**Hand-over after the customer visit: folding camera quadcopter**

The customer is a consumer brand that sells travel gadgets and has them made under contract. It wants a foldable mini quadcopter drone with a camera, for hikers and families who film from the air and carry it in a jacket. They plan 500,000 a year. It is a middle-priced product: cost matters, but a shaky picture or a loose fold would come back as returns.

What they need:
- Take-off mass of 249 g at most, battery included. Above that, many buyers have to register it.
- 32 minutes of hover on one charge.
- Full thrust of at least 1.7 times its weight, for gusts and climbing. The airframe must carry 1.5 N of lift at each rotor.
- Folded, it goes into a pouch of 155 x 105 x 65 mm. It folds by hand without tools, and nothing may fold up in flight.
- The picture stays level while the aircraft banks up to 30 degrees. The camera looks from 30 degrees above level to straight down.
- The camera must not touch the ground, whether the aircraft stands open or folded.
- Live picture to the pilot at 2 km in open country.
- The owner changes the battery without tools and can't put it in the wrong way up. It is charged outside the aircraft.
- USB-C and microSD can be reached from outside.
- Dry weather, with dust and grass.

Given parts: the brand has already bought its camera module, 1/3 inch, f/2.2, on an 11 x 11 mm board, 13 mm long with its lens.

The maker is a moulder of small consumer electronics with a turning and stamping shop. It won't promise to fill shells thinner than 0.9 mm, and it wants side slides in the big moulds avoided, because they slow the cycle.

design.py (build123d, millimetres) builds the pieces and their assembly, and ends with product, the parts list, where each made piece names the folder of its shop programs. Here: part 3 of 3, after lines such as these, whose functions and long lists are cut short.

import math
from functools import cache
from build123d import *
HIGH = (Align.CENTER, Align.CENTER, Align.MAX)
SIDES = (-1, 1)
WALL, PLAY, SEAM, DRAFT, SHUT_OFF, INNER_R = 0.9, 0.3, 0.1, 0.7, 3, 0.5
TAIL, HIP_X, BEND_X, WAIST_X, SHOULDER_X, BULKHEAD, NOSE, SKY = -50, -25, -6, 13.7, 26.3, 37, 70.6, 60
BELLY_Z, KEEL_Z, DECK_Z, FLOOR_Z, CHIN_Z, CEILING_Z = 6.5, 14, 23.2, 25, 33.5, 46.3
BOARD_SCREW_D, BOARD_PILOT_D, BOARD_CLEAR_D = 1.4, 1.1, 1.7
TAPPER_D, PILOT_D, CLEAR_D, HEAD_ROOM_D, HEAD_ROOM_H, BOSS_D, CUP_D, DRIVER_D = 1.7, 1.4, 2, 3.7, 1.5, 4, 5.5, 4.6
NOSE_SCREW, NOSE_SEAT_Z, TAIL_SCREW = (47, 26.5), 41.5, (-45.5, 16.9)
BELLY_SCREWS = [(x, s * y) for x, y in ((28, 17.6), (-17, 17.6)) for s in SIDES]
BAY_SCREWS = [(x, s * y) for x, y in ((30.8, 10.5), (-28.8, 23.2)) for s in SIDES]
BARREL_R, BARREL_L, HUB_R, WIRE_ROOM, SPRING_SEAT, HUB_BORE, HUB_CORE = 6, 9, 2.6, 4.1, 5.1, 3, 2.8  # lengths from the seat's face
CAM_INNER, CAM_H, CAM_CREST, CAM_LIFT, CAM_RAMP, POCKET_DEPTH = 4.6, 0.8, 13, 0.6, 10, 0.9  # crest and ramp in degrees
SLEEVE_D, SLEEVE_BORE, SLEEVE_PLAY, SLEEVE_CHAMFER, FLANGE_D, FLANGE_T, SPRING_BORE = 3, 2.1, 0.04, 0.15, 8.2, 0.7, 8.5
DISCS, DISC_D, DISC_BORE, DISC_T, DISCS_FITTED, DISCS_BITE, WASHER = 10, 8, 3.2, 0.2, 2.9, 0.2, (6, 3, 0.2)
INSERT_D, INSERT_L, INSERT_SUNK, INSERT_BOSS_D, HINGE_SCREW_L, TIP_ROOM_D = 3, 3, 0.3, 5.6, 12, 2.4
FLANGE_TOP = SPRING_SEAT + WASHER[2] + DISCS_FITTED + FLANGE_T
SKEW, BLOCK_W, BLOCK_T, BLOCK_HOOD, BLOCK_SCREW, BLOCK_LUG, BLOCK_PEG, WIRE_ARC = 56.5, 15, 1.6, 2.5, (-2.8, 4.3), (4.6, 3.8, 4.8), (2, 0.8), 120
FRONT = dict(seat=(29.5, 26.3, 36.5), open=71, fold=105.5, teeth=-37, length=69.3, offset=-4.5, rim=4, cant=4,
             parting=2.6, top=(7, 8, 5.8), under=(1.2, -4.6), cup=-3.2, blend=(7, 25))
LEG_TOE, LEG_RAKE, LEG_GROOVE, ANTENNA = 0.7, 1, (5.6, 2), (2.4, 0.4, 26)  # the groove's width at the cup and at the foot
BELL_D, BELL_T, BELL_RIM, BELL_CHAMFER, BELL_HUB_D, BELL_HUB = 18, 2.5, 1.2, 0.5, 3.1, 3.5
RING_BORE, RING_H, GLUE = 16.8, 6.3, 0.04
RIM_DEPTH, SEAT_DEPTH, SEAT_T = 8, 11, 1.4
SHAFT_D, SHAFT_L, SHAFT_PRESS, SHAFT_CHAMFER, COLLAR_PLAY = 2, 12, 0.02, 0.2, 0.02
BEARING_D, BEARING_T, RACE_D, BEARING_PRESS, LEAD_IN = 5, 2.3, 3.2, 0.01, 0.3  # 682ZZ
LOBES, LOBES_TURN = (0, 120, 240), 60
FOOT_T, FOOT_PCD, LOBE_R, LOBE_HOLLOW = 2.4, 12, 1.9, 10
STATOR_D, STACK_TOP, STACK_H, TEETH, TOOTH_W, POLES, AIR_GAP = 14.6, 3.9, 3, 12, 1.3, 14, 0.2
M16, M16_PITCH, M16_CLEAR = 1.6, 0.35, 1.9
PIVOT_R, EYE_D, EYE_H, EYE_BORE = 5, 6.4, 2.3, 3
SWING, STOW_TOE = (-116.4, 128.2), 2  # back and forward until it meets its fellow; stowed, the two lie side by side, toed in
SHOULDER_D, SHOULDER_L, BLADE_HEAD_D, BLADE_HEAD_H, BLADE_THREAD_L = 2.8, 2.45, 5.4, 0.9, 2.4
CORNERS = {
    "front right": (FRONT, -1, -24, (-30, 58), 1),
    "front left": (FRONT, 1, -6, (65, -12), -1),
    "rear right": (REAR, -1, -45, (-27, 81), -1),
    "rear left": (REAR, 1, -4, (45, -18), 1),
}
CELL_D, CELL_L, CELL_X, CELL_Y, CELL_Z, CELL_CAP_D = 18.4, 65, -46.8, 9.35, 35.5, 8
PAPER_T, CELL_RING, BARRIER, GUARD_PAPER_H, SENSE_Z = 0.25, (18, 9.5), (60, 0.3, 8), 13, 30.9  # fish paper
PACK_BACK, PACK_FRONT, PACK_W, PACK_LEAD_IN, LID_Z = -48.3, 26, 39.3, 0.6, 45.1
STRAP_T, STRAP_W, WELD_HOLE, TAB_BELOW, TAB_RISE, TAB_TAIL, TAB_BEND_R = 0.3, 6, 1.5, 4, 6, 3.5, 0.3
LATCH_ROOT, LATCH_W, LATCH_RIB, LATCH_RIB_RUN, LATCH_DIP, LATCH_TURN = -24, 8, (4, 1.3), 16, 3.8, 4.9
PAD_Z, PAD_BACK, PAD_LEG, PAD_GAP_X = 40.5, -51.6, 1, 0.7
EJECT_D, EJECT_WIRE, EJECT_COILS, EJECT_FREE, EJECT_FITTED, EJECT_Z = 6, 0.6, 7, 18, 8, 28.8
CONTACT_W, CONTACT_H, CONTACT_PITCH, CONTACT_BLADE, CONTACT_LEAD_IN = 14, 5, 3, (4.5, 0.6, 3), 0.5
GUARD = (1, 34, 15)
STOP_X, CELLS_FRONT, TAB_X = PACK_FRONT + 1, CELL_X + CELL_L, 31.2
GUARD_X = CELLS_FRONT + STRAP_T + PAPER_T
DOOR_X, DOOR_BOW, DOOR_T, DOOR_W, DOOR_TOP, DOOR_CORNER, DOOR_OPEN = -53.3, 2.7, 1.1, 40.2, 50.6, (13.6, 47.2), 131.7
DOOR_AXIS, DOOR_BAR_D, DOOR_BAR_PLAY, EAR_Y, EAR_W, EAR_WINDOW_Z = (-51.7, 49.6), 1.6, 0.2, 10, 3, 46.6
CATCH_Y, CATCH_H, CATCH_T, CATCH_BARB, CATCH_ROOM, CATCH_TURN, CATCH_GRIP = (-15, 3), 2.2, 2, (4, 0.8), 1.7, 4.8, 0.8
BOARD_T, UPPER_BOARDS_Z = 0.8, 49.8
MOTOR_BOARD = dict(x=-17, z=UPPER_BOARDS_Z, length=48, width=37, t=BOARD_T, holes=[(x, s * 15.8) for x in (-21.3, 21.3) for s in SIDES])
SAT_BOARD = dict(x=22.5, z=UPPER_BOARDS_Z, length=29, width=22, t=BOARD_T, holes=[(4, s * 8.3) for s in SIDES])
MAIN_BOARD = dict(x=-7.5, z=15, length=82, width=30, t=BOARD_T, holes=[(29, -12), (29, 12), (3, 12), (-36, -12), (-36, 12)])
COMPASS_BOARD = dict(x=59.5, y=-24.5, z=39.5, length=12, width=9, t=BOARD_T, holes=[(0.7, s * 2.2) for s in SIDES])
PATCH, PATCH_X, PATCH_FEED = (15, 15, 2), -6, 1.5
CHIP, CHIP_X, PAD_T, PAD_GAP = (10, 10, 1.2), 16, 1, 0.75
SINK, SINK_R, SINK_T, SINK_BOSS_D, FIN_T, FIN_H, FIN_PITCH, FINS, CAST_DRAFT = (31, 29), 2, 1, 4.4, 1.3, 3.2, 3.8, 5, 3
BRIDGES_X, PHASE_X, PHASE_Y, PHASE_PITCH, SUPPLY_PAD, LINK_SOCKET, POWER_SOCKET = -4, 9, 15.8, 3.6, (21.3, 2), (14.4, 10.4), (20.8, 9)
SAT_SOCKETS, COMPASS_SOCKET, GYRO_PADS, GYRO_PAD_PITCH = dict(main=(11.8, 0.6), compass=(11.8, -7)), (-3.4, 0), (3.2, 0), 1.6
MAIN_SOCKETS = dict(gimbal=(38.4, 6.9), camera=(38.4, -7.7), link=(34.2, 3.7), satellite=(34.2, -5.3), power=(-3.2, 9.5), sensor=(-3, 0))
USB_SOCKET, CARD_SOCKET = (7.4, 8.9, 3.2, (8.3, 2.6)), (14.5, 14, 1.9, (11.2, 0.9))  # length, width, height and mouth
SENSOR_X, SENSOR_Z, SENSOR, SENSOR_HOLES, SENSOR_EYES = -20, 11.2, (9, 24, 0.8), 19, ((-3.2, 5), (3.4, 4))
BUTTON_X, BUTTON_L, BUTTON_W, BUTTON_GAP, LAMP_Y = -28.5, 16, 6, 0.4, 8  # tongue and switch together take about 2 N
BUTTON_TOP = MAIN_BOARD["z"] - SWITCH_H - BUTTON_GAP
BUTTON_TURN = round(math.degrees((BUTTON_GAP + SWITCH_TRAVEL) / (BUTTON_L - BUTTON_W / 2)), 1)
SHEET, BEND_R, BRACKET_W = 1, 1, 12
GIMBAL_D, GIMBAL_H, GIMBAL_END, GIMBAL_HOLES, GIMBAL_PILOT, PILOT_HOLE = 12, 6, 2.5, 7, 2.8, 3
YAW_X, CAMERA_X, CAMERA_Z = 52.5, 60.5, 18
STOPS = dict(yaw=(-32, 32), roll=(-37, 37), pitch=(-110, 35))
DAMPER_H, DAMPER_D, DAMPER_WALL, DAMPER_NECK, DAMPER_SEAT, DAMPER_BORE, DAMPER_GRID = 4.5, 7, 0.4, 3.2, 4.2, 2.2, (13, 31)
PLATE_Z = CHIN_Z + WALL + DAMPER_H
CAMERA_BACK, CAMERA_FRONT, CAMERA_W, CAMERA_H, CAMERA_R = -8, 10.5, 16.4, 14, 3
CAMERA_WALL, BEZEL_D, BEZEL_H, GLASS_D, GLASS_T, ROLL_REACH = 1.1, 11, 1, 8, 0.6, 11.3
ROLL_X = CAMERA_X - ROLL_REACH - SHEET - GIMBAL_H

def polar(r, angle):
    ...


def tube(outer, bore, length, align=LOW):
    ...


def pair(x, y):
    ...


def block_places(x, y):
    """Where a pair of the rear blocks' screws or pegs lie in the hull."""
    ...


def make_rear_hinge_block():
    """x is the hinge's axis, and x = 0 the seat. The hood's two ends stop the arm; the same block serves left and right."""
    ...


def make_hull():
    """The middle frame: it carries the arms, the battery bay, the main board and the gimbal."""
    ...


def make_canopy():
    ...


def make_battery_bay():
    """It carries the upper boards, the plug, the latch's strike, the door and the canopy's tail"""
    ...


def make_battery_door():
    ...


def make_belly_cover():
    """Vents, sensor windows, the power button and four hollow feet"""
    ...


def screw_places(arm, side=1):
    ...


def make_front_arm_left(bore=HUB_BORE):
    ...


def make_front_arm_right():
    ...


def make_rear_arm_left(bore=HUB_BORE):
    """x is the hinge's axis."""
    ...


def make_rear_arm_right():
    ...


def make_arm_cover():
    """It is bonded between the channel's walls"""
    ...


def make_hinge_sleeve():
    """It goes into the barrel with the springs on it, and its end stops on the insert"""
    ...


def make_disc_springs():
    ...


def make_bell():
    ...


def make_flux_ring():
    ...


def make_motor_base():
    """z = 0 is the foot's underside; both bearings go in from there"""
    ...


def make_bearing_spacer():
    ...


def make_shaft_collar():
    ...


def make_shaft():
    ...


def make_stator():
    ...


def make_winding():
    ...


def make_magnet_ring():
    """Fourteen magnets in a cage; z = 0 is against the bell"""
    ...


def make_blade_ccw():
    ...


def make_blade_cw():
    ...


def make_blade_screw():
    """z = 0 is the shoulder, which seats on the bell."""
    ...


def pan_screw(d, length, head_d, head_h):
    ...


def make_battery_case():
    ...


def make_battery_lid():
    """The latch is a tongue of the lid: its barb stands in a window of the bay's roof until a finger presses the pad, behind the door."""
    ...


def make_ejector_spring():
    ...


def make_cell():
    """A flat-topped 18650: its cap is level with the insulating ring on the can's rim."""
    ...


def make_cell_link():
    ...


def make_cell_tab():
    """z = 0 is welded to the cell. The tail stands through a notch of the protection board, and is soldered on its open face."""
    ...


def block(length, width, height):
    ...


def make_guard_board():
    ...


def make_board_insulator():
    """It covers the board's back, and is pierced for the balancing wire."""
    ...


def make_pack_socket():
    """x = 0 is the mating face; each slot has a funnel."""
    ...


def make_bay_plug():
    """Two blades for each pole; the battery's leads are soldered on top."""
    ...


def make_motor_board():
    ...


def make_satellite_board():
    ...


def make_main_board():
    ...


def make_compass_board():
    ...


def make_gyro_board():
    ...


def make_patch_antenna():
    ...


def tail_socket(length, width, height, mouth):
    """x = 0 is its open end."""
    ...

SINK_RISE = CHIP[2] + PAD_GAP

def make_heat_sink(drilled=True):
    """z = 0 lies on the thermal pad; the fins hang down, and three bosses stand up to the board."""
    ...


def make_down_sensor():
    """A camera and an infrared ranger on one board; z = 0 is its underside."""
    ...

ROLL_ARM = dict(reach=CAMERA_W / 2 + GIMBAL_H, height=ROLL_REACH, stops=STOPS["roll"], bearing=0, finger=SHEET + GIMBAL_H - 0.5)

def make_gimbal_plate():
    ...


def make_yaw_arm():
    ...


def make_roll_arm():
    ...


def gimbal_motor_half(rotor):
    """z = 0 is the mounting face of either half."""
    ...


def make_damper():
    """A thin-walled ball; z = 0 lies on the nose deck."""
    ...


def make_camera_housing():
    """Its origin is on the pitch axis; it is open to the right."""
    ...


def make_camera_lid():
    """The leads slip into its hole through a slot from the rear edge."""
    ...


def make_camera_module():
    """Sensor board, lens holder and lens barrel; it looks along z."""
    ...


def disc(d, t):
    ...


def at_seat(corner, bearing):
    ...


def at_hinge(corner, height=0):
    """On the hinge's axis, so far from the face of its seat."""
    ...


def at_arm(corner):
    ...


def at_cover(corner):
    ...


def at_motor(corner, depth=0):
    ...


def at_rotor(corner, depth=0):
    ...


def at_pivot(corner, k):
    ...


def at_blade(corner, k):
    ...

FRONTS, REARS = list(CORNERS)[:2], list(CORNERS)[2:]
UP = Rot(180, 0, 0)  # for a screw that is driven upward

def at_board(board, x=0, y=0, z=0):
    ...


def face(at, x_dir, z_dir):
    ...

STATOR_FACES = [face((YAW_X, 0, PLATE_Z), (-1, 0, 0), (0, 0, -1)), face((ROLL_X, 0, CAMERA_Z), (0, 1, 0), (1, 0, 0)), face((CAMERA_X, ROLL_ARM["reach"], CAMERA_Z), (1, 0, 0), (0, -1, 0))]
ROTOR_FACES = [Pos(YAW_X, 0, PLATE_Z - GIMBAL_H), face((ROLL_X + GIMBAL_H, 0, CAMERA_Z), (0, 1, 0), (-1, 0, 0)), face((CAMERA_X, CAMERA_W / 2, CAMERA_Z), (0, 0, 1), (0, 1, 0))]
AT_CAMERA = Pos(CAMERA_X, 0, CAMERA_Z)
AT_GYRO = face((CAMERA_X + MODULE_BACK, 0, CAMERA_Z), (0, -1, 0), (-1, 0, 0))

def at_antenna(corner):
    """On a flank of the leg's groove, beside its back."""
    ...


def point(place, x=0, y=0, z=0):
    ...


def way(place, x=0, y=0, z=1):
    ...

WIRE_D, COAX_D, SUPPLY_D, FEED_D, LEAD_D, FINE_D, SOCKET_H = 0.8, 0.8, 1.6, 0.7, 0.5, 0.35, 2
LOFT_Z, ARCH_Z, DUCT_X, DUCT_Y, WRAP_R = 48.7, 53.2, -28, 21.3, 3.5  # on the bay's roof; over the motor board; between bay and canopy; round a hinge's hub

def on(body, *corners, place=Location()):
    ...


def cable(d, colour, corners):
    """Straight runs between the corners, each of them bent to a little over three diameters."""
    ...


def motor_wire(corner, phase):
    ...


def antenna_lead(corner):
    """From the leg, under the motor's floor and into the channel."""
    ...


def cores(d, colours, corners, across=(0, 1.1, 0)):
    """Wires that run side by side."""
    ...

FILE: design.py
def harness():
    socket = lambda board, at, z: tuple(at_board(board, *at, z).position)
    bus, phases = ("red", "black", "white", "yellow"), ("black", "grey", "white", "blue")
    bundled, under = (0.75, 0.75, 0.75), MAIN_BOARD["z"] - 1.4

    def round_the_edge(name, y, outer=False):
        """Down from a socket under the main board, and up between its front edge and the bulkhead."""
        x, start, z = socket(MAIN_BOARD, MAIN_SOCKETS[name], -SOCKET_H)
        low, gap = (10.9, 35.2) if outer else (11.4, 34.2)
        return on("frame", *[(x, start if outer else y, height) for height in (z, low)], (gap, y, low), (gap, y, 37))

    def to_nose(name, y):
        """Over a free loop that pays out as the gimbal yaws."""
        return round_the_edge(name, y) + on("frame", (36.5, y, 45.5), (42, y, 45.5), (41.5, y, 37.5))

    link, feed = socket(MOTOR_BOARD, LINK_SOCKET, BOARD_T + SOCKET_H), socket(MOTOR_BOARD, (POWER_SOCKET[0] + 2, POWER_SOCKET[1]), BOARD_T + 0.9)
    power = socket(MAIN_BOARD, (MAIN_SOCKETS["power"][0], MAIN_SOCKETS["power"][1] + 2), -0.9)
    sat_in, sat_out = [socket(SAT_BOARD, (x + 1.5, y), -0.9) for x, y in SAT_SOCKETS.values()]
    compass, gyro = socket(COMPASS_BOARD, COMPASS_SOCKET, BOARD_T + SOCKET_H), (AT_GYRO * Pos(*GYRO_PADS, BOARD_T)).position
    to_camera = lambda y, z: to_nose("camera", y) + on("yaw arm", (ROLL_X + 2, y - 1.5, 27), (ROLL_X + 2.5, -18, 24 + z)) + on("roll arm", (48, -12, CAMERA_Z + z), (CAMERA_X, -12, CAMERA_Z + z))
    return [
        # The battery's leads lie against each other, so that their fields cancel
        *[cable(SUPPLY_D, colour, on("frame", (TAB_X, s * CONTACT_PITCH, CELL_Z + CONTACT_H / 2), (TAB_X, s * SUPPLY_D / 2, LOFT_Z), (13, s * SUPPLY_D / 2, LOFT_Z),
                                     socket(MOTOR_BOARD, (SUPPLY_PAD[0], s * SUPPLY_PAD[1]), -SUPPLY_D / 2))) for s, colour in zip(SIDES, ("red", "black"))],
        *cores(FEED_D, bus[:2], on("frame", feed, (12, 13, feed[2]), (20, 13, LOFT_Z), (31.6, 14.6, LOFT_Z), (31.6, 14.6, 22.3), (25, 14.4, 22.3), (20, 17, 22.3), (power[0], 18.5, 21), (power[0], 18.5, power[2]), power), bundled),
        *cores(LEAD_D, (*bus[2:], "green", "blue") * 2, round_the_edge("link", 13.5, True) + on("frame", (35.2, 13.5, 51), (22, 13.5, 52.8), (6, 13.5, 54.2), (*link[:2], 54.2), link)),
        *cores(LEAD_D, bus, round_the_edge("satellite", sat_in[1], True) + on("frame", (35.5, sat_in[1], 43), (40, sat_in[1], 45.5), (40, *sat_in[1:]), sat_in)),
        *cores(LEAD_D, bus, on("frame", sat_out, (44, *sat_out[1:]), (52, -20, 46.5), (*compass[:2], 44.8), compass)),
        # Long enough to be unplugged with the belly cover lifted off
        *cores(LEAD_D, bus, on("frame", (MAIN_BOARD["x"] + MAIN_SOCKETS["sensor"][0] - 2, 0, under), (-17, 0, under), (-16, -10.5, under), (-10.5, -10.5, 9.8), (-10.5, 11, 9.8), (-16, 6, under),
                               (SENSOR_X, 4, under), (SENSOR_X - 2, 4, SENSOR_Z + SENSOR[2])), bundled),
        cable(LEAD_D, "blue", on("battery", *[(CELL_X - STRAP_T / 2, 0, z) for z in (CELL_Z - STRAP_W / 2, SENSE_Z)], (GUARD_X, 0, SENSE_Z))),
        *cores(FINE_D, phases, to_nose("gimbal", 5) + on("frame", (YAW_X - 5.2, 3, PLATE_Z - 1.2))),
        *cores(FINE_D, phases, to_nose("gimbal", 7) + on("yaw arm", (ROLL_X + 1, 7.3, 32), (ROLL_X + 1, 7.3, 26), (ROLL_X + 1, 3.6, CAMERA_Z + 4.8))),
        *cores(FINE_D, phases, to_nose("gimbal", 9) + on("yaw arm", (ROLL_X + 1.5, 9.5, 27), (ROLL_X + 3.5, 16, 22.5))
               + on("roll arm", (52, 11, 27), (CAMERA_X, ROLL_ARM["reach"] - 1.5, 27), (CAMERA_X, ROLL_ARM["reach"] - 1.5, CAMERA_Z + GIMBAL_D / 2))),
        # Each of these three is a bundle of fine twisted pairs: two for the camera, one for its gyroscope
        *cores(LEAD_D, ("black", "grey"), to_camera(-7, 0.4) + on("camera", (CAMERA_X, -5, CAMERA_Z + 0.4)), (1, 1, 0)),
        cable(LEAD_D, "white", to_camera(-8.5, -0.4) + on("camera", (CAMERA_X, -6.3, CAMERA_Z - 0.4), (gyro.X - 1.4, -6.3, CAMERA_Z - 0.4), (gyro.X - 0.3, gyro.Y, CAMERA_Z - 0.4))),
    ]


if __name__ == "__main__":
    hinge_block, arm_cover, sleeve = make_rear_hinge_block(), make_arm_cover(), make_hinge_sleeve()
    bell, flux_ring, base, spacer, collar = make_bell(), make_flux_ring(), make_motor_base(), make_bearing_spacer(), make_shaft_collar()
    shaft, stator, winding, magnets = make_shaft(), make_stator(), make_winding(), make_magnet_ring()
    inner_ring, outer_ring = tube(RACE_D, SHAFT_D, BEARING_T), tube(BEARING_D, RACE_D + 0.04, BEARING_T)
    ccw, cw, blade_screw = make_blade_ccw(), make_blade_cw(), make_blade_screw()
    washer, insert, hinge_screw = tube(*WASHER), tube(INSERT_D, 2, INSERT_L, HIGH), pan_screw(2, HINGE_SCREW_L, 4, 1.6)
    m16 = {length: pan_screw(M16, length, 3.2, 1.3) for length in (3, 4)}
    tapper, board_screw = {length: pan_screw(TAPPER_D, length, 3.2, 1.4) for length in (5, 8)}, pan_screw(BOARD_SCREW_D, 4, 2.7, 1.15)
    gimbal_stator, gimbal_rotor, damper, cell = gimbal_motor_half(False), gimbal_motor_half(True), make_damper(), make_cell()
    antenna, cell_tab, discs = block(*ANTENNA), make_cell_tab(), make_disc_springs()
    cells, cell_ring = [Pos(CELL_X + CELL_L * (s > 0), s * CELL_Y, CELL_Z) * Rot(0, -90 * s, 0) for s in SIDES], tube(*CELL_RING, PAPER_T)
    bearing_depths = (BELL_HUB + BEARING_T, SEAT_DEPTH)
    sink_z, motor_faces = -SINK_RISE, [f for ends in zip(STATOR_FACES, ROTOR_FACES) for f in ends]

    assembly = Compound(children=[
        Location() * make_hull(),  # Hull-1
        Location() * make_canopy(),  # Canopy-1
        Location() * make_belly_cover(),  # Belly cover-1
        Location() * make_battery_bay(),  # Battery bay-1
        Location() * make_battery_door(),  # Battery door-1
        at_arm("front right") * make_front_arm_right(),  # Front arm right-1
        at_arm("front left") * make_front_arm_left(),  # Front arm left-1
        at_seat("rear right", SKEW) * make_rear_arm_right(),  # Rear arm right-1
        at_seat("rear left", SKEW) * make_rear_arm_left(),  # Rear arm left-1
        *[at_seat(c, SKEW) * hinge_block for c in REARS],  # Rear hinge block
        *[at_cover(c) * arm_cover for c in CORNERS],  # Arm cover
        *[at_hinge(c, FLANGE_TOP) * UP * sleeve for c in CORNERS],  # Hinge sleeve
        *[at_hinge(c, FLANGE_TOP - FLANGE_T - DISCS_FITTED / 2) * discs for c in CORNERS],  # Disc springs
        *[at_hinge(c, SPRING_SEAT) * washer for c in CORNERS],  # Thrust washer
        *[at_hinge(c, -INSERT_SUNK) * insert for c in CORNERS],  # Hinge insert
        *[at_hinge(c, FLANGE_TOP) * hinge_screw for c in CORNERS],  # Hinge screw
        *[at_motor(c, SEAT_DEPTH) * Rot(0, 0, LOBES_TURN) * base for c in CORNERS],  # Motor base

        *[at_motor(c, STACK_TOP + STACK_H) * stator for c in CORNERS],  # Stator
        *[at_motor(c, STACK_TOP + STACK_H) * winding for c in CORNERS],  # Winding
        *[at_motor(c, depth) * outer_ring for c in CORNERS for depth in bearing_depths],  # Bearing outer ring
        *[at_motor(c, depth) * inner_ring for c in CORNERS for depth in bearing_depths],  # Bearing inner ring
        *[at_rotor(c, SEAT_DEPTH - BEARING_T) * spacer for c in CORNERS],  # Bearing spacer
        *[at_rotor(c, SHAFT_L) * shaft for c in CORNERS],  # Shaft
        *[at_rotor(c, SHAFT_L) * collar for c in CORNERS],  # Shaft collar
        *[at_rotor(c) * bell for c in CORNERS],  # Bell
        *[at_rotor(c, BELL_RIM + RING_H) * flux_ring for c in CORNERS],  # Flux ring
        *[at_rotor(c, BELL_T) * magnets for c in CORNERS],  # Magnet ring
        *[at_arm(c) * place * UP * m16[4] for c in CORNERS for place in screw_places(*CORNERS[c][:2])],  # Motor screw
        *[at_blade(c, k) * ccw for c in CORNERS if CORNERS[c][-1] > 0 for k in (0, 1)],  # Blade CCW
        *[at_blade(c, k) * cw for c in CORNERS if CORNERS[c][-1] < 0 for k in (0, 1)],  # Blade CW
        *[at_pivot(c, k) * blade_screw for c in CORNERS for k in (0, 1)],  # Blade screw
        *[at_antenna(c) * antenna for c in FRONTS],  # Antenna
        at_board(MOTOR_BOARD) * make_motor_board(),  # Motor board-1
        at_board(SAT_BOARD) * make_satellite_board(),  # Satellite board-1
        at_board(SAT_BOARD, PATCH_X, 0, SAT_BOARD["t"]) * make_patch_antenna(),  # Patch antenna-1
        at_board(COMPASS_BOARD) * make_compass_board(),  # Compass board-1
        at_board(MAIN_BOARD) * make_main_board(),  # Main board-1
        Pos(TAIL, 0, MAIN_BOARD["z"] + MAIN_BOARD["t"]) * tail_socket(*USB_SOCKET),  # USB socket-1
        at_board(MAIN_BOARD, -MAIN_BOARD["length"] / 2, 0, -CARD_SOCKET[2]) * tail_socket(*CARD_SOCKET),  # Card socket-1
        at_board(MAIN_BOARD, CHIP_X, 0, -CHIP[2]) * block(*CHIP),  # Video processor-1
        at_board(MAIN_BOARD, CHIP_X, 0, sink_z) * block(*CHIP[:2], PAD_T),  # Thermal pad-1
        at_board(MAIN_BOARD, CHIP_X, 0, sink_z) * make_heat_sink(),  # Heat sink-1
        Pos(SENSOR_X, 0, SENSOR_Z) * make_down_sensor(),  # Downward sensor-1
        *[at_board(b, x, y, b["t"]) * board_screw for b in (MOTOR_BOARD, SAT_BOARD) for x, y in b["holes"]],  # Board screw
        *[Pos(SENSOR_X, s * SENSOR_HOLES / 2, SENSOR_Z + SENSOR[2]) * board_screw for s in SIDES],  # Board screw
        *[Pos(x, y, FLOOR_Z + WALL) * board_screw for x, y in BAY_SCREWS],  # Board screw
        *[at_board(MAIN_BOARD, x, y, sink_z - SINK_T) * UP * tapper[8] for x, y in MAIN_BOARD["holes"][:3]],  # Sink screw
        *[at_board(MAIN_BOARD, x, y) * UP * tapper[5] for x, y in MAIN_BOARD["holes"][3:]],  # Shell screw
        *[Pos(x, y, KEEL_Z - 1) * UP * tapper[5] for x, y in BELLY_SCREWS],  # Shell screw
        *[Pos(x, y, NOSE_SEAT_Z) * UP * tapper[5] for x, y in pair(*NOSE_SCREW)],  # Shell screw
        *[Pos(x, y, CEILING_Z + HEAD_ROOM_H) * UP * tapper[5] for x, y in pair(*TAIL_SCREW)],  # Shell screw
        *[Pos(x, y, DECK_Z + 1) * tapper[5] for x, y in block_places(*BLOCK_SCREW)],  # Shell screw
        Pos(PACK_FRONT, 0, CELL_Z) * make_bay_plug(),  # Bay plug-1
        Location() * make_battery_case(),  # Battery case-1
        Location() * make_battery_lid(),  # Battery lid-1
        Pos(PACK_FRONT, 0, EJECT_Z) * Rot(0, 90, 0) * make_ejector_spring(),  # Ejector spring-1
        *[place * cell for place in cells],  # Cell
        *[place * Pos(0, 0, CELL_L - PAPER_T) * cell_ring for place in cells],  # Cell ring
        Pos(CELL_X + CELL_L / 2, 0, CELL_Z - BARRIER[2] / 2) * block(*BARRIER),  # Cell barrier-1
        face((CELL_X, 0, CELL_Z), (0, 1, 0), (-1, 0, 0)) * make_cell_link(),  # Cell link-1
        *[face((CELLS_FRONT, s * CELL_Y, CELL_Z), (0, 0, 1), (1, 0, 0)) * cell_tab for s in SIDES],  # Cell tab
        Pos(GUARD_X, 0, CELL_Z - GUARD[2] / 2) * make_board_insulator(),  # Board insulator-1
        Pos(GUARD_X, 0, CELL_Z) * make_guard_board(),  # Protection board-1
        Pos(PACK_FRONT, 0, CELL_Z) * make_pack_socket(),  # Pack socket-1
        *[Pos(YAW_X + a * DAMPER_GRID[0] / 2, s * DAMPER_GRID[1] / 2, CHIN_Z + WALL) * damper for a in SIDES for s in SIDES],  # Damper
        Pos(YAW_X, 0, PLATE_Z) * make_gimbal_plate(),  # Gimbal plate-1
        ROTOR_FACES[0] * Rot(0, 180, 0) * make_yaw_arm(),  # Yaw arm-1
        ROTOR_FACES[1] * UP * make_roll_arm(),  # Roll arm-1
        *[f * gimbal_stator for f in STATOR_FACES],  # Gimbal stator
        *[f * gimbal_rotor for f in ROTOR_FACES],  # Gimbal rotor
        *[f * Pos(0, s * GIMBAL_HOLES / 2, -t) * UP * m16[3] for f, t in zip(motor_faces, 5 * [SHEET] + [CAMERA_WALL]) for s in SIDES],  # Gimbal screw
        AT_CAMERA * make_camera_housing(),  # Camera housing-1
        AT_CAMERA * Pos(0, CAMERA_WALL - CAMERA_W / 2, 0) * make_camera_lid(),  # Camera lid-1
        AT_CAMERA * Rot(0, 90, 0) * make_camera_module(),  # Camera module-1
        AT_GYRO * make_gyro_board(),  # Gyro board-1
        AT_CAMERA * Pos(CAMERA_FRONT + BEZEL_H - GLASS_T, 0, 0) * Rot(0, 90, 0) * disc(GLASS_D, GLASS_T),  # Lens window-1
    ])

    def copies(name, *numbers):
        return [f"{name}-{n}" for n in numbers]

    def made(material, finish, **more):
        return dict(material=material, finish=finish, **more)

    def thread(male, x, y, z0, z1):
        return {"male": male, "d": M16, "pitch": M16_PITCH, "from": [x, y, z0], "to": [x, y, z1]}

    BLACK, DARK = "#26282b plastic", "#1c1d1f plastic"
    GIMBAL_MOTOR = dict(bought="gimbal motor 1103, 7.2 V 0.3 A, with two ball bearings and Hall angle sensors", finish="black paint", material="aluminium 6061-T6",
                        threads=[thread(False, 0, s * GIMBAL_HOLES / 2, 0, GIMBAL_END) for s in SIDES])
    ROTOR_MOTOR = "frameless brushless motor 1503, 12 teeth, 14 poles, 3000 rpm/V, 7.2 V 5.5 A"
    BEARING = dict(bought="ball bearing 682ZZ 2 x 5 x 2.3", finish="steel", material="bearing steel 100Cr6")
    CONNECTOR = dict(finish="black plastic", material="PBT-GF30")
    PAPER = dict(finish="#3d6b63 plastic", material="card")
    pieces = {
        **{name: made("PC-ABS", BLACK) for name in ("Hull", "Canopy", "Belly cover", "Battery door", "Front arm right", "Front arm left", "Rear arm right", "Rear arm left", "Arm cover")},
        **{name: made("PC-ABS", DARK) for name in ("Battery bay", "Battery case", "Battery lid", "Camera housing", "Camera lid")},
        "Rear hinge block": made("acetal (POM)", BLACK),
        "Hinge sleeve": made("aluminium 6061-T6", "black anodised aluminium"),
        "Ejector spring": made("spring steel", "steel"),
        "Motor base": made("aluminium 6061-T6", "aluminium", threads=[thread(False, *polar(FOOT_PCD / 2, a), 0, FOOT_T) for a in LOBES]),
        "Bell": made("aluminium 6061-T6", "aluminium", threads=[thread(False, s * PIVOT_R, 0, 0, -BELL_T) for s in SIDES]),
        "Flux ring": made("free-cutting steel 11SMnPb30", "nickel"),
        "Shaft": made("stainless steel 420", "stainless steel"),
        "Bearing spacer": made("brass C360", "brass"),
        "Shaft collar": made("brass C360", "brass"),
        "Blade CCW": made("PA6-GF30", "#34363a plastic"),
        "Blade CW": made("PA6-GF30", "#34363a plastic"),
        **{name: made("steel DC01", "nickel") for name in ("Cell link", "Cell tab")},  # battery strip that comes nickel plated
        "Heat sink": made("aluminium A380", "black paint"),
        **{name: made("aluminium 5052-H32", "black anodised aluminium") for name in ("Gimbal plate", "Yaw arm", "Roll arm")},
        **{name: made("FR4", "black plastic") for name in ("Motor board", "Satellite board", "Compass board", "Main board", "Gyro board")},
    }
    for name, piece in pieces.items():
        piece["folder"] = name.lower().replace(" ", "_")
    pieces |= {
        "Disc springs": {"bought": "disc spring 8 x 3.2 x 0.2, ten in series, 4 free, 22 N at 2.9, 27 N at 2.3", "finish": "blackened steel", "material": "spring steel", "grams": 0.66, "flexible": True},
        "Thrust washer": {"bought": "shim ring DIN 988 3 x 6 x 0.2", "finish": "steel", "material": "steel", "grams": 0.03},
        "Hinge insert": {"bought": "INSERT M2x3"},
        # The metric screws have a dry locking patch (liquid threadlocker cracks PC-ABS), which is not among the joins
        "Hinge screw": {"bought": "ISO7045 M2x12", "finish": "blackened steel"},
        "Motor screw": {"bought": "ISO7045 M1.6x4", "finish": "blackened steel"},
        "Gimbal screw": {"bought": "ISO7045 M1.6x3", "finish": "blackened steel"},
        "Board screw": {"bought": "TAPPING 1.4x4"},
        "Shell screw": {"bought": "TAPPING 1.7x5", "finish": "blackened steel"},
        "Sink screw": {"bought": "TAPPING 1.7x8"},
        # Its shoulder seats on the bell, so that the blade stays free; its tip clears the winding.
        "Blade screw": {"bought": "propeller shoulder screw M1.6, shoulder 2.8 x 2.45, cross recess, locking patch", "finish": "blackened steel", "material": "steel", "grams": 0.3,
                        "threads": [thread(True, 0, 0, 0, -BLADE_THREAD_L)]},
        "Stator": {"bought": ROTOR_MOTOR, "finish": "#5c8a3c paint", "material": "electrical steel M270-35A", "grams": 1.6},
        "Winding": {"bought": ROTOR_MOTOR, "finish": "copper", "material": "copper", "grams": 1.1},
        "Magnet ring": {"bought": ROTOR_MOTOR, "finish": "nickel", "material": "neodymium", "grams": 1.1},
        "Bearing outer ring": {**BEARING, "grams": 0.13},
        "Bearing inner ring": {**BEARING, "grams": 0.06},
        "Antenna": {"bought": "flexible dipole antenna 2.4 GHz, 26 x 2.4, self-adhesive", "finish": "black plastic", "material": "FR4", "grams": 0.2},
        "Patch antenna": {"bought": "ceramic GNSS patch antenna 15 x 15 x 2", "finish": "#d9cdb8 plastic", "material": "ceramic", "grams": 2.1},
        "Video processor": {"bought": "video processor and 2.4 GHz radio, BGA-121, 2 W", "finish": "black plastic", "material": "epoxy", "grams": 0.3},
        "USB socket": {"bought": "USB-C socket, 16 contacts, surface mount", "finish": "steel", "material": "steel", "grams": 0.5},
        "Card socket": {"bought": "microSD card socket, push-push, surface mount", "finish": "steel", "material": "steel", "grams": 0.6},
        "Thermal pad": {"bought": "thermal pad 10 x 10 x 1, self-adhesive", "finish": "#7f9cc0 rubber", "material": "silicone", "grams": 0.3},
        "Downward sensor": {"bought": "optical flow and infrared range module 3.3 V 0.1 W, 0.3 to 5 m", "finish": "black plastic", "material": "FR4", "grams": 1},
        "Bay plug": {"bought": "blade battery plug, 4 way, 3 mm pitch, 20 A", **CONNECTOR, "grams": 1},
        "Pack socket": {"bought": "blade battery socket, 4 way, 3 mm pitch, 20 A", **CONNECTOR, "grams": 0.9},
        "Cell": {"bought": "lithium-ion cell 18650, flat top, 3.6 V 3000 mAh 15 A, steel can", "finish": "#3f8f6a plastic", "material": "steel DC01", "grams": 46},
        "Cell ring": {"bought": "fish-paper ring for 18650, 18 x 9.5 x 0.25, self-adhesive", **PAPER, "grams": 0.05},
        "Cell barrier": {"bought": "fish-paper tape 8 x 0.3, adhesive on both faces, 60 long", **PAPER, "grams": 0.15},
        "Board insulator": {"bought": "fish-paper tape 13 x 0.25, self-adhesive, 34 long", **PAPER, "grams": 0.11},
        "Protection board": {"bought": "2S lithium protection and balancing module 7.2 V 20 A with fuse and thermistor", "finish": "green plastic", "material": "FR4", "grams": 1.6},
        "Damper": {"bought": "hollow silicone gimbal damper ball 7 x 4.5, 30 Shore A, 0.3 N/mm", "finish": "dark grey rubber", "material": "silicone", "grams": 0.09},
        "Gimbal stator": {**GIMBAL_MOTOR, "grams": 1.2},
        "Gimbal rotor": {**GIMBAL_MOTOR, "grams": 1},
        "Camera module": {"bought": "camera module, 1/3 inch 12 MP, f/2.2 lens, 3.3 V 0.4 W", "finish": "black plastic", "material": "PC", "grams": 1.8},
        "Lens window": {"bought": "coated glass window 8 x 0.6", "finish": "clear", "material": "glass", "grams": 0.08},
    }

    bodies = {"frame": ["Hull-1"]}
    joints, stops, followers, springs, drives, joins, order, blade_steps = [], [], [], [], [], [], [], []
    blade_count = {"Blade CCW": 0, "Blade CW": 0}

    def trailing(corner):
        """Rotor and blades turned so that both blades lie back along their arm, ready for folding."""
        arm, side, crossbar, swings, _ = CORNERS[corner]
        turn = (side * arm["open"] + 90 - crossbar + 180) % 360 - 180
        return {f"{corner} rotor": turn, f"{corner} blade 1": 90 + STOW_TOE - swings[0], f"{corner} blade 2": -90 - STOW_TOE - swings[1]}

    def folded(corner):
        return CORNERS[corner][1] * CORNERS[corner][0]["fold"]

    def put(names, direction, travel):
        return {"put": names if isinstance(names, list) else [names], "from": direction, "travel": travel}

    X, Y, Z, BACK, RIGHT, DOWN = [1, 0, 0], [0, 1, 0], [0, 0, 1], [-1, 0, 0], [0, -1, 0], [0, 0, -1]
    hinge_steps = {}
    for n, (corner, (arm, side, _, swings, sense)) in enumerate(CORNERS.items(), 1):
        front, k = arm is FRONT, 2 - n % 2
        beam, seat = corner.capitalize().replace(" ", " arm ") + "-1", "Hull-1" if front else f"Rear hinge block-{k}"
        screws = copies("Motor screw", 3 * n - 2, 3 * n - 1, 3 * n)
        cover, foot, core, coils, pin, cap, ring, poles, between, lock = [f"{name}-{n}" for name in (
            "Arm cover", "Motor base", "Stator", "Winding", "Shaft", "Bell", "Flux ring", "Magnet ring", "Bearing spacer", "Shaft collar")]
        outers, inners, pivots = [copies(name, 2 * n - 1, 2 * n) for name in ("Bearing outer ring", "Bearing inner ring", "Blade screw")]
        spring, thrust, fold = f"Disc springs-{n}", f"Thrust washer-{n}", f"{corner} fold"
        hand = "Blade CCW" if sense > 0 else "Blade CW"
        blades = copies(hand, blade_count[hand] + 1, blade_count[hand] + 2)
        blade_count[hand] += 2
        up, down, outward = way(at_motor(corner)), way(at_motor(corner), z=-1), way(at_hinge(corner))

        bodies[f"{corner} arm"] = [beam, cover, foot, core, coils, *outers, *screws, thrust, *([f"Antenna-{k}"] if front else [])]
        bodies[f"{corner} rotor"] = [cap, ring, poles, pin, between, lock, *inners, *pivots]
        after = trailing(corner)
        if front:
            rear = corner.replace("front", "rear")
            after = {**trailing(rear), f"{rear} fold.turn": folded(rear), **after}
        joints.append({"name": fold, "type": "turn-slide", "on": "frame", "moves": f"{corner} arm", "at": point(at_hinge(corner)), "axis": outward,
                       "range": {"turn": sorted([0, folded(corner)]), "slide": [0, CAM_LIFT]}, "after": after, "holds_by": [beam, seat], "lifted": True})
        followers.append({"joint": f"{fold}.slide", "between": [beam, seat], "toward": -1})
        springs.append({"copy": spring, "from": ["frame", point(at_hinge(corner, FLANGE_TOP - FLANGE_T))], "to": [f"{corner} arm", point(at_hinge(corner, SPRING_SEAT + WASHER[2]))]})
        stops += [{"joint": f"{fold}.turn", "at": end, "between": [beam, seat]} for end in (0, folded(corner))]
        joints.append({"name": f"{corner} rotor", "type": "hinge", "on": f"{corner} arm", "moves": f"{corner} rotor", "at": point(at_motor(corner)), "axis": up})
        drives.append({"joint": f"{corner} rotor", "by": [core, poles], "rated": 0.008, "peak": 0.017, "speed": 96000})
        for b, blade in enumerate(blades):
            bodies[f"{corner} blade {b + 1}"] = [blade]
            joints.append({"name": f"{corner} blade {b + 1}", "type": "hinge", "on": f"{corner} rotor", "moves": f"{corner} blade {b + 1}", "at": point(at_pivot(corner, b)), "axis": up,
                           "range": sorted(sense * end - swings[b] for end in SWING), "after": {f"{corner} blade {2 - b}": -swings[1 - b]}, "holds_by": "load"})
        joins += [[core, foot, "glue"], [ring, cap, "glue"], [poles, ring, "glue"], [pin, cap, "press"], [lock, pin, "glue"], [cover, beam, "glue"],
                  [f"Hinge insert-{n}", seat, "press"],  # knurled, and sunk in hot
                  *[[i, pin, "press"] for i in inners],
                  *[[o, foot, "press"] for o in outers], *([[f"Antenna-{k}", beam, "glue"]] if front else [])]

        # Each bell is balanced with putty once its ring and magnets are bonded.
        order += [
            {"group": f"{corner} bell", "steps": [{"put": [cap]}, {"put": [pin], "from": down, "travel": 15}, {"put": [ring], "from": down, "travel": 15}, {"put": [poles], "from": down, "travel": 15}]},
            {"group": f"{corner} motor", "steps": [
                {"put": [foot]}, {"put": [outers[0], inners[0]], "from": down, "travel": 12}, {"put": [between], "from": down, "travel": 12}, {"put": [outers[1], inners[1]], "from": down, "travel": 12},
                {"put": [core, coils], "from": up, "travel": 10}, {"put": [f"@{corner} bell"], "from": up, "travel": 16}, {"put": [lock], "from": down, "travel": 6}]},
            {"group": f"{corner} arm", "steps": [{"put": [beam]}, put(f"@{corner} motor", up, 12), put(screws, down, 45),
                                                 *([put(f"Antenna-{k}", way(at_arm(corner), -1, 0, 0), 12)] if front else []), put(cover, DOWN, 8)]},
            {"group": f"{corner} pivot", "steps": [{"put": [f"Hinge sleeve-{n}"]}, put(spring, way(at_hinge(corner), z=-1), 12), put(thrust, way(at_hinge(corner), z=-1), 12)]},
        ]
        # The arm is set on its teeth; the sleeve follows with the shim and the springs on it, and the screw draws them down.
        hinge_steps[corner] = [put(f"Hinge insert-{n}", outward, 15), put(f"@{corner} arm", outward, 15), put(f"@{corner} pivot", outward, 16), put(f"Hinge screw-{n}", outward, 16)]
        if not front:
            order.append({"group": f"{corner} hinge", "steps": [{"put": [seat]}, *hinge_steps[corner]]})
        blade_steps += [{"put": blades, "from": up, "travel": 10}, {"put": pivots, "from": up, "travel": 10}]

    gimbal_screws = [copies("Gimbal screw", 2 * k + 1, 2 * k + 2) for k in range(6)]
    bodies["yaw arm"] = ["Gimbal rotor-1", "Yaw arm-1", "Gimbal stator-2", *gimbal_screws[1], *gimbal_screws[2]]
    bodies["roll arm"] = ["Gimbal rotor-2", "Roll arm-1", "Gimbal stator-3", *gimbal_screws[3], *gimbal_screws[4]]
    bodies["camera"] = ["Gimbal rotor-3", "Camera housing-1", "Camera lid-1", "Camera module-1", "Gyro board-1", "Lens window-1", *gimbal_screws[5]]
    bodies["battery"] = ["Battery case-1", "Battery lid-1", *[f"{name}-{k}" for name in ("Cell", "Cell ring", "Cell tab") for k in (1, 2)],
                         "Cell barrier-1", "Cell link-1", "Board insulator-1", "Protection board-1", "Pack socket-1"]
    for k, (name, carrier, moves, axis, meet) in enumerate((("yaw", "frame", "yaw arm", [0, 0, 1], ["Yaw arm-1", "Gimbal plate-1"]), ("roll", "yaw arm", "roll arm", [1, 0, 0], ["Roll arm-1", "Yaw arm-1"]),
                                                       ("pitch", "roll arm", "camera", [0, -1, 0], ["Camera housing-1", "Roll arm-1"]))):
        joints.append({"name": f"gimbal {name}", "type": "hinge", "on": carrier, "moves": moves, "at": point(ROTOR_FACES[k]), "axis": axis, "range": list(STOPS[name])})
        stops += [{"joint": f"gimbal {name}", "at": end, "between": meet} for end in STOPS[name]]
        drives.append({"joint": f"gimbal {name}", "by": [f"Gimbal stator-{k + 1}", f"Gimbal rotor-{k + 1}"], "rated": 0.002, "peak": 0.004, "speed": 100})
    bodies["door"] = ["Battery door-1"]
    joints.append({"name": "battery door", "type": "hinge", "on": "frame", "moves": "door", "at": [DOOR_AXIS[0], 0, DOOR_AXIS[1]], "axis": Y, "range": [0, DOOR_OPEN],
                   "after": {"door catch": CATCH_TURN}, "holds_by": ["Battery door-1", "Hull-1"]})
    stops.append({"joint": "battery door", "at": DOOR_OPEN, "between": ["Battery door-1", "Canopy-1"]})
    joints.append({"name": "battery", "type": "slide", "on": "frame", "moves": "battery", "at": [0, 0, CELL_Z], "axis": BACK, "range": [0, 90], "comes_out": True,
                   "after": {"door catch": CATCH_TURN, "battery door": DOOR_OPEN, "battery latch": LATCH_TURN}, "holds_by": ["Battery lid-1", "Battery bay-1"]})
    stops.append({"joint": "battery", "at": 0, "between": ["Battery case-1", "Bay plug-1"]})
    # The ejector spring's end coil is bonded into its cup, where it stays when the pack has left it.
    springs.append({"copy": "Ejector spring-1", "from": ["frame", [PACK_FRONT + EJECT_FITTED, 0, EJECT_Z]], "to": ["battery", [PACK_FRONT, 0, EJECT_Z]]})
    # The cells are spot welded into the pack, so they have no spring contacts and can't be turned round.
    joins += [["Patch antenna-1", "Satellite board-1", "solder"], ["Video processor-1", "Main board-1", "solder"], ["USB socket-1", "Main board-1", "solder"], ["Card socket-1", "Main board-1", "solder"], ["Thermal pad-1", "Heat sink-1", "glue"], ["Bay plug-1", "Battery bay-1", "glue"],
              ["Battery lid-1", "Battery case-1", "glue"], ["Pack socket-1", "Protection board-1", "solder"], ["Pack socket-1", "Battery case-1", "glue"],
              ["Ejector spring-1", "Hull-1", "glue"], ["Compass board-1", "Hull-1", "glue"], ["Gyro board-1", "Camera module-1", "glue"], ["Board insulator-1", "Protection board-1", "glue"],
              *[[f"Cell-{k}", other, "glue"] for k in (1, 2) for other in ("Battery case-1", "Battery lid-1", "Cell barrier-1", f"Cell ring-{k}")],
              *[[f"Cell-{k}", other, "weld"] for k in (1, 2) for other in ("Cell link-1", f"Cell tab-{k}")],
              *[[f"Cell tab-{k}", "Protection board-1", "solder"] for k in (1, 2)],
              *[[f"Damper-{k}", other, "snap"] for k in (1, 2, 3, 4) for other in ("Hull-1", "Gimbal plate-1")],
              *[[name, "Camera housing-1", "glue"] for name in ("Camera lid-1", "Camera module-1", "Lens window-1")]]

    motor_pair = lambda k: [f"Gimbal stator-{k}", f"Gimbal rotor-{k}"]
    order += [
        {"group": "module", "steps": [{"put": ["Camera module-1"]}, put("Gyro board-1", BACK, 5)]},
        {"group": "camera", "steps": [{"put": ["Camera housing-1"]}, put(motor_pair(3), Y, 8), put(gimbal_screws[5], RIGHT, 20), put("@module", RIGHT, 20), put("Camera lid-1", RIGHT, 5), put("Lens window-1", X, 5)]},
        {"group": "gimbal", "steps": [{"put": ["Yaw arm-1"]}, put(motor_pair(1), Z, 8), put(gimbal_screws[1], DOWN, 25), put(motor_pair(2), X, 20), put(gimbal_screws[2], BACK, 8),
                                      put("Roll arm-1", X, 25), put(gimbal_screws[3], X, 25), put("@camera", RIGHT, 30), put(gimbal_screws[4], Y, 8)]},
        {"group": "protection", "steps": [{"put": ["Protection board-1"]}, put("Board insulator-1", BACK, 5), put("Pack socket-1", X, 5)]},
        {"group": "cells", "steps": [{"put": ["Cell-1"]}, put("Cell barrier-1", Y, 5), put("Cell-2", Y, 20), put("Cell ring-1", X, 5), put("Cell ring-2", BACK, 5),
                                     put("Cell link-1", BACK, 5), put(copies("Cell tab", 1, 2), X, 5), put("@protection", X, 8)]},
        {"group": "battery", "steps": [{"put": ["Battery case-1"]}, put("@cells", Z, 25), put("Battery lid-1", Z, 12)]},
        {"group": "main board", "steps": [{"put": ["Main board-1"]}, put("Video processor-1", DOWN, 5), put("Card socket-1", DOWN, 5), put("USB socket-1", Z, 5)]},
        {"group": "sink", "steps": [{"put": ["Heat sink-1"]}, put("Thermal pad-1", Z, 5)]},
        {"group": "satellite board", "steps": [{"put": ["Satellite board-1"]}, put("Patch antenna-1", Z, 5)]},
        {"group": "belly", "steps": [{"put": ["Belly cover-1"]}, put("Downward sensor-1", Z, 10), put(copies("Board screw", 7, 8), Z, 10)]},
        {"group": "bay", "steps": [{"put": ["Battery bay-1"]}, put("Bay plug-1", DOWN, 16), put("Motor board-1", Z, 15), put(copies("Board screw", 1, 2, 3, 4), Z, 12),
                                   {**put("Battery door-1", Z, 12), "turn": {"at": [DOOR_AXIS[0], 0, DOOR_AXIS[1]], "axis": Y, "angle": 90}}]},
        {"put": ["Hull-1"]},
        *[put(f"@{c} hinge", DOWN, 20) for c in REARS], put(copies("Shell screw", 11, 12, 13, 14), Z, 25),
        put("Ejector spring-1", Z, 25), put("Compass board-1", Z, 15),
        put(copies("Damper", 1, 2, 3, 4), Z, 20), put("Gimbal plate-1", Z, 20), put("@gimbal", DOWN, 35), put(gimbal_screws[0], Z, 15),
        *[step for c in FRONTS for step in hinge_steps[c]],
        put("@bay", Z, 30), put(copies("Board screw", 9, 10, 11, 12), Z, 30),
        put("@satellite board", Z, 15), put(copies("Board screw", 5, 6), Z, 12),
        put("Canopy-1", Z, 35), put(copies("Shell screw", 7, 8, 9, 10), DOWN, 40),
        {"put": ["@main board"], "path": [[1.5, 0, 0], [0, 0, -20]]}, put(copies("Shell screw", 1, 2), DOWN, 15),
        put("@sink", DOWN, 15), put(copies("Sink screw", 1, 2, 3), DOWN, 15),
        put("@belly", DOWN, 15), put(copies("Shell screw", 3, 4, 5, 6), DOWN, 15),
        *blade_steps,
        {**put("@battery", BACK, 92), "aside": dict.fromkeys(("Battery door-1", "door catch"), [-15, 0, 27])},  # the door is held open
    ]

    # Rails: PACK, 7.2 V (6 to 8.4), 5.2 A in a hover and 14 A at most, from the cells through their fuse and protection, the blade contacts and two 18 AWG leads to the motor board.
    #   VBAT: the same behind that board's 1 milliohm shunt and power switch; 1.5 A of it at most goes through a 2.5 A fuse and a 3 A plug to the main board.
    #   3.3 V on each of those two boards from its own converter; 1.8 V for the video processor.
    # Rotor motors: three half bridges each on the motor board (5 A lasting, 20 A in pulses), their high sides on gate drivers, by three 26 AWG wires through arm and hinge.
    #   Back-EMF sensing against a star point; no encoder or brake. Their speed commands, the current reading and the button's lines run in the eight-core link.
    #   A hover takes 8900 rpm, 6 mN m and 2.1 A. The throttle is limited to 12800 rpm (1.25 N) for all four at once; 5.5 A is one motor's peak while it speeds up.
    # Gimbal motors and their Hall sensors: 0.3 A each, from three 1.3 A drivers on the main board, by a bundle each. Camera and the gyroscope on its back: three bundles to one socket.
    # Satellite receiver, and through its board the compass; downward sensor: 3.3 V and I2C from the main board. Antennas: one coaxial lead each from the main board to a leg.
    # Stop: a press of the power button has the flight controller disarm and switch off; held for 2 s, it opens the power switch without any software.
    #   The pack is charged outside, through its socket; USB-C is for data.
    cables = [*[motor_wire(c, phase) for c in CORNERS for phase in range(3)], *[antenna_lead(c) for c in FRONTS], *harness()]

    straight = {f"{c} blade {k + 1}": -CORNERS[c][3][k] for c in CORNERS for k in (0, 1)}
    spin = lambda turns: {f"{c} rotor": 360 * turns * CORNERS[c][-1] for c in CORNERS}
    stow = {joint: value + spin(6).get(joint, 0) for c in CORNERS for joint, value in trailing(c).items()}
    show = [
        {"move": straight, "seconds": 0.4},
        {"move": {**spin(3), "gimbal pitch": -90, "gimbal yaw": 20, "gimbal roll": 15}, "seconds": 1.2, "steady": True},
        {"move": {**spin(6), "gimbal pitch": 0, "gimbal yaw": -20, "gimbal roll": -15}, "seconds": 1.2, "steady": True},
        {"move": {**stow, "gimbal yaw": 0, "gimbal roll": 0}, "seconds": 0.6},
        {"move": {f"{c} fold.turn": folded(c) for c in REARS}, "seconds": 1.1},
        {"move": {f"{c} fold.turn": folded(c) for c in FRONTS}, "seconds": 0.9},
        {"move": {"door catch": CATCH_TURN}, "seconds": 0.1},
        {"move": {"battery door": DOOR_OPEN, "battery latch": LATCH_TURN}, "seconds": 0.5},
        {"move": {"battery": EJECT_FREE - EJECT_FITTED}, "seconds": 0.3},
    ]

    product = {
        "name": "AeroMini folding camera quadcopter",
        "yearly": 500000,
        "pieces": pieces, "bodies": bodies, "joins": joins, "joints": joints, "stops": stops, "followers": followers, "springs": springs, "drives": drives,
        "limbs": [
            {"name": "battery latch", "of": "Battery lid-1", "box": [[PAD_BACK - 1, -LATCH_W / 2 - 0.2, PAD_Z - PAD_LEG - 1], [LATCH_ROOT, LATCH_W / 2 + 0.2, LID_Z + 4]],
             "at": [LATCH_ROOT, 0, LID_Z], "axis": [0, -1, 0], "range": [0, LATCH_TURN]},
            {"name": "door catch", "of": "Battery door-1", "box": [[DOOR_X - 2, CATCH_Y[0], FLOOR_Z - CATCH_BARB[1] - 0.3], [TAIL + 1, CATCH_Y[1] + 0.3, FLOOR_Z + CATCH_H + 2 * PLAY]],
             "at": [DOOR_X + CATCH_T, CATCH_Y[0], FLOOR_Z + PLAY + CATCH_H / 2], "axis": X, "range": [0, CATCH_TURN]},
            {"name": "power button", "of": "Belly cover-1", "box": [[BUTTON_X + BUTTON_W / 2 - BUTTON_L, -BUTTON_W / 2 - 0.2, BELLY_Z - 1], [BUTTON_X + BUTTON_W / 2 + 0.2, BUTTON_W / 2 + 0.2, BUTTON_TOP + 0.5]],
             "at": [BUTTON_X + BUTTON_W / 2 - BUTTON_L, 0, BELLY_Z + WALL / 2], "axis": [0, -1, 0], "range": [0, BUTTON_TURN]},  # its last 0.15 mm is the travel of the switch
        ],
        "tools": [{"on": "Camera housing-1", "at": [CAMERA_X + CAMERA_FRONT, 0, CAMERA_Z], "payload_kg": 0}],
        "balances": True,
        "cables": cables, "order": order, "show": show,
        # Cables, plugs, solder and glue add about 6 g to the pieces.
        "spec": {"grams": 249, "volts": 7.2, "watts": 38, "run_hours": 0.53, "loads": [{"on": f"Bell-{n}", "newtons": 1.5, "way": [0, 0, 1]} for n in (1, 2, 3, 4)]},
    }
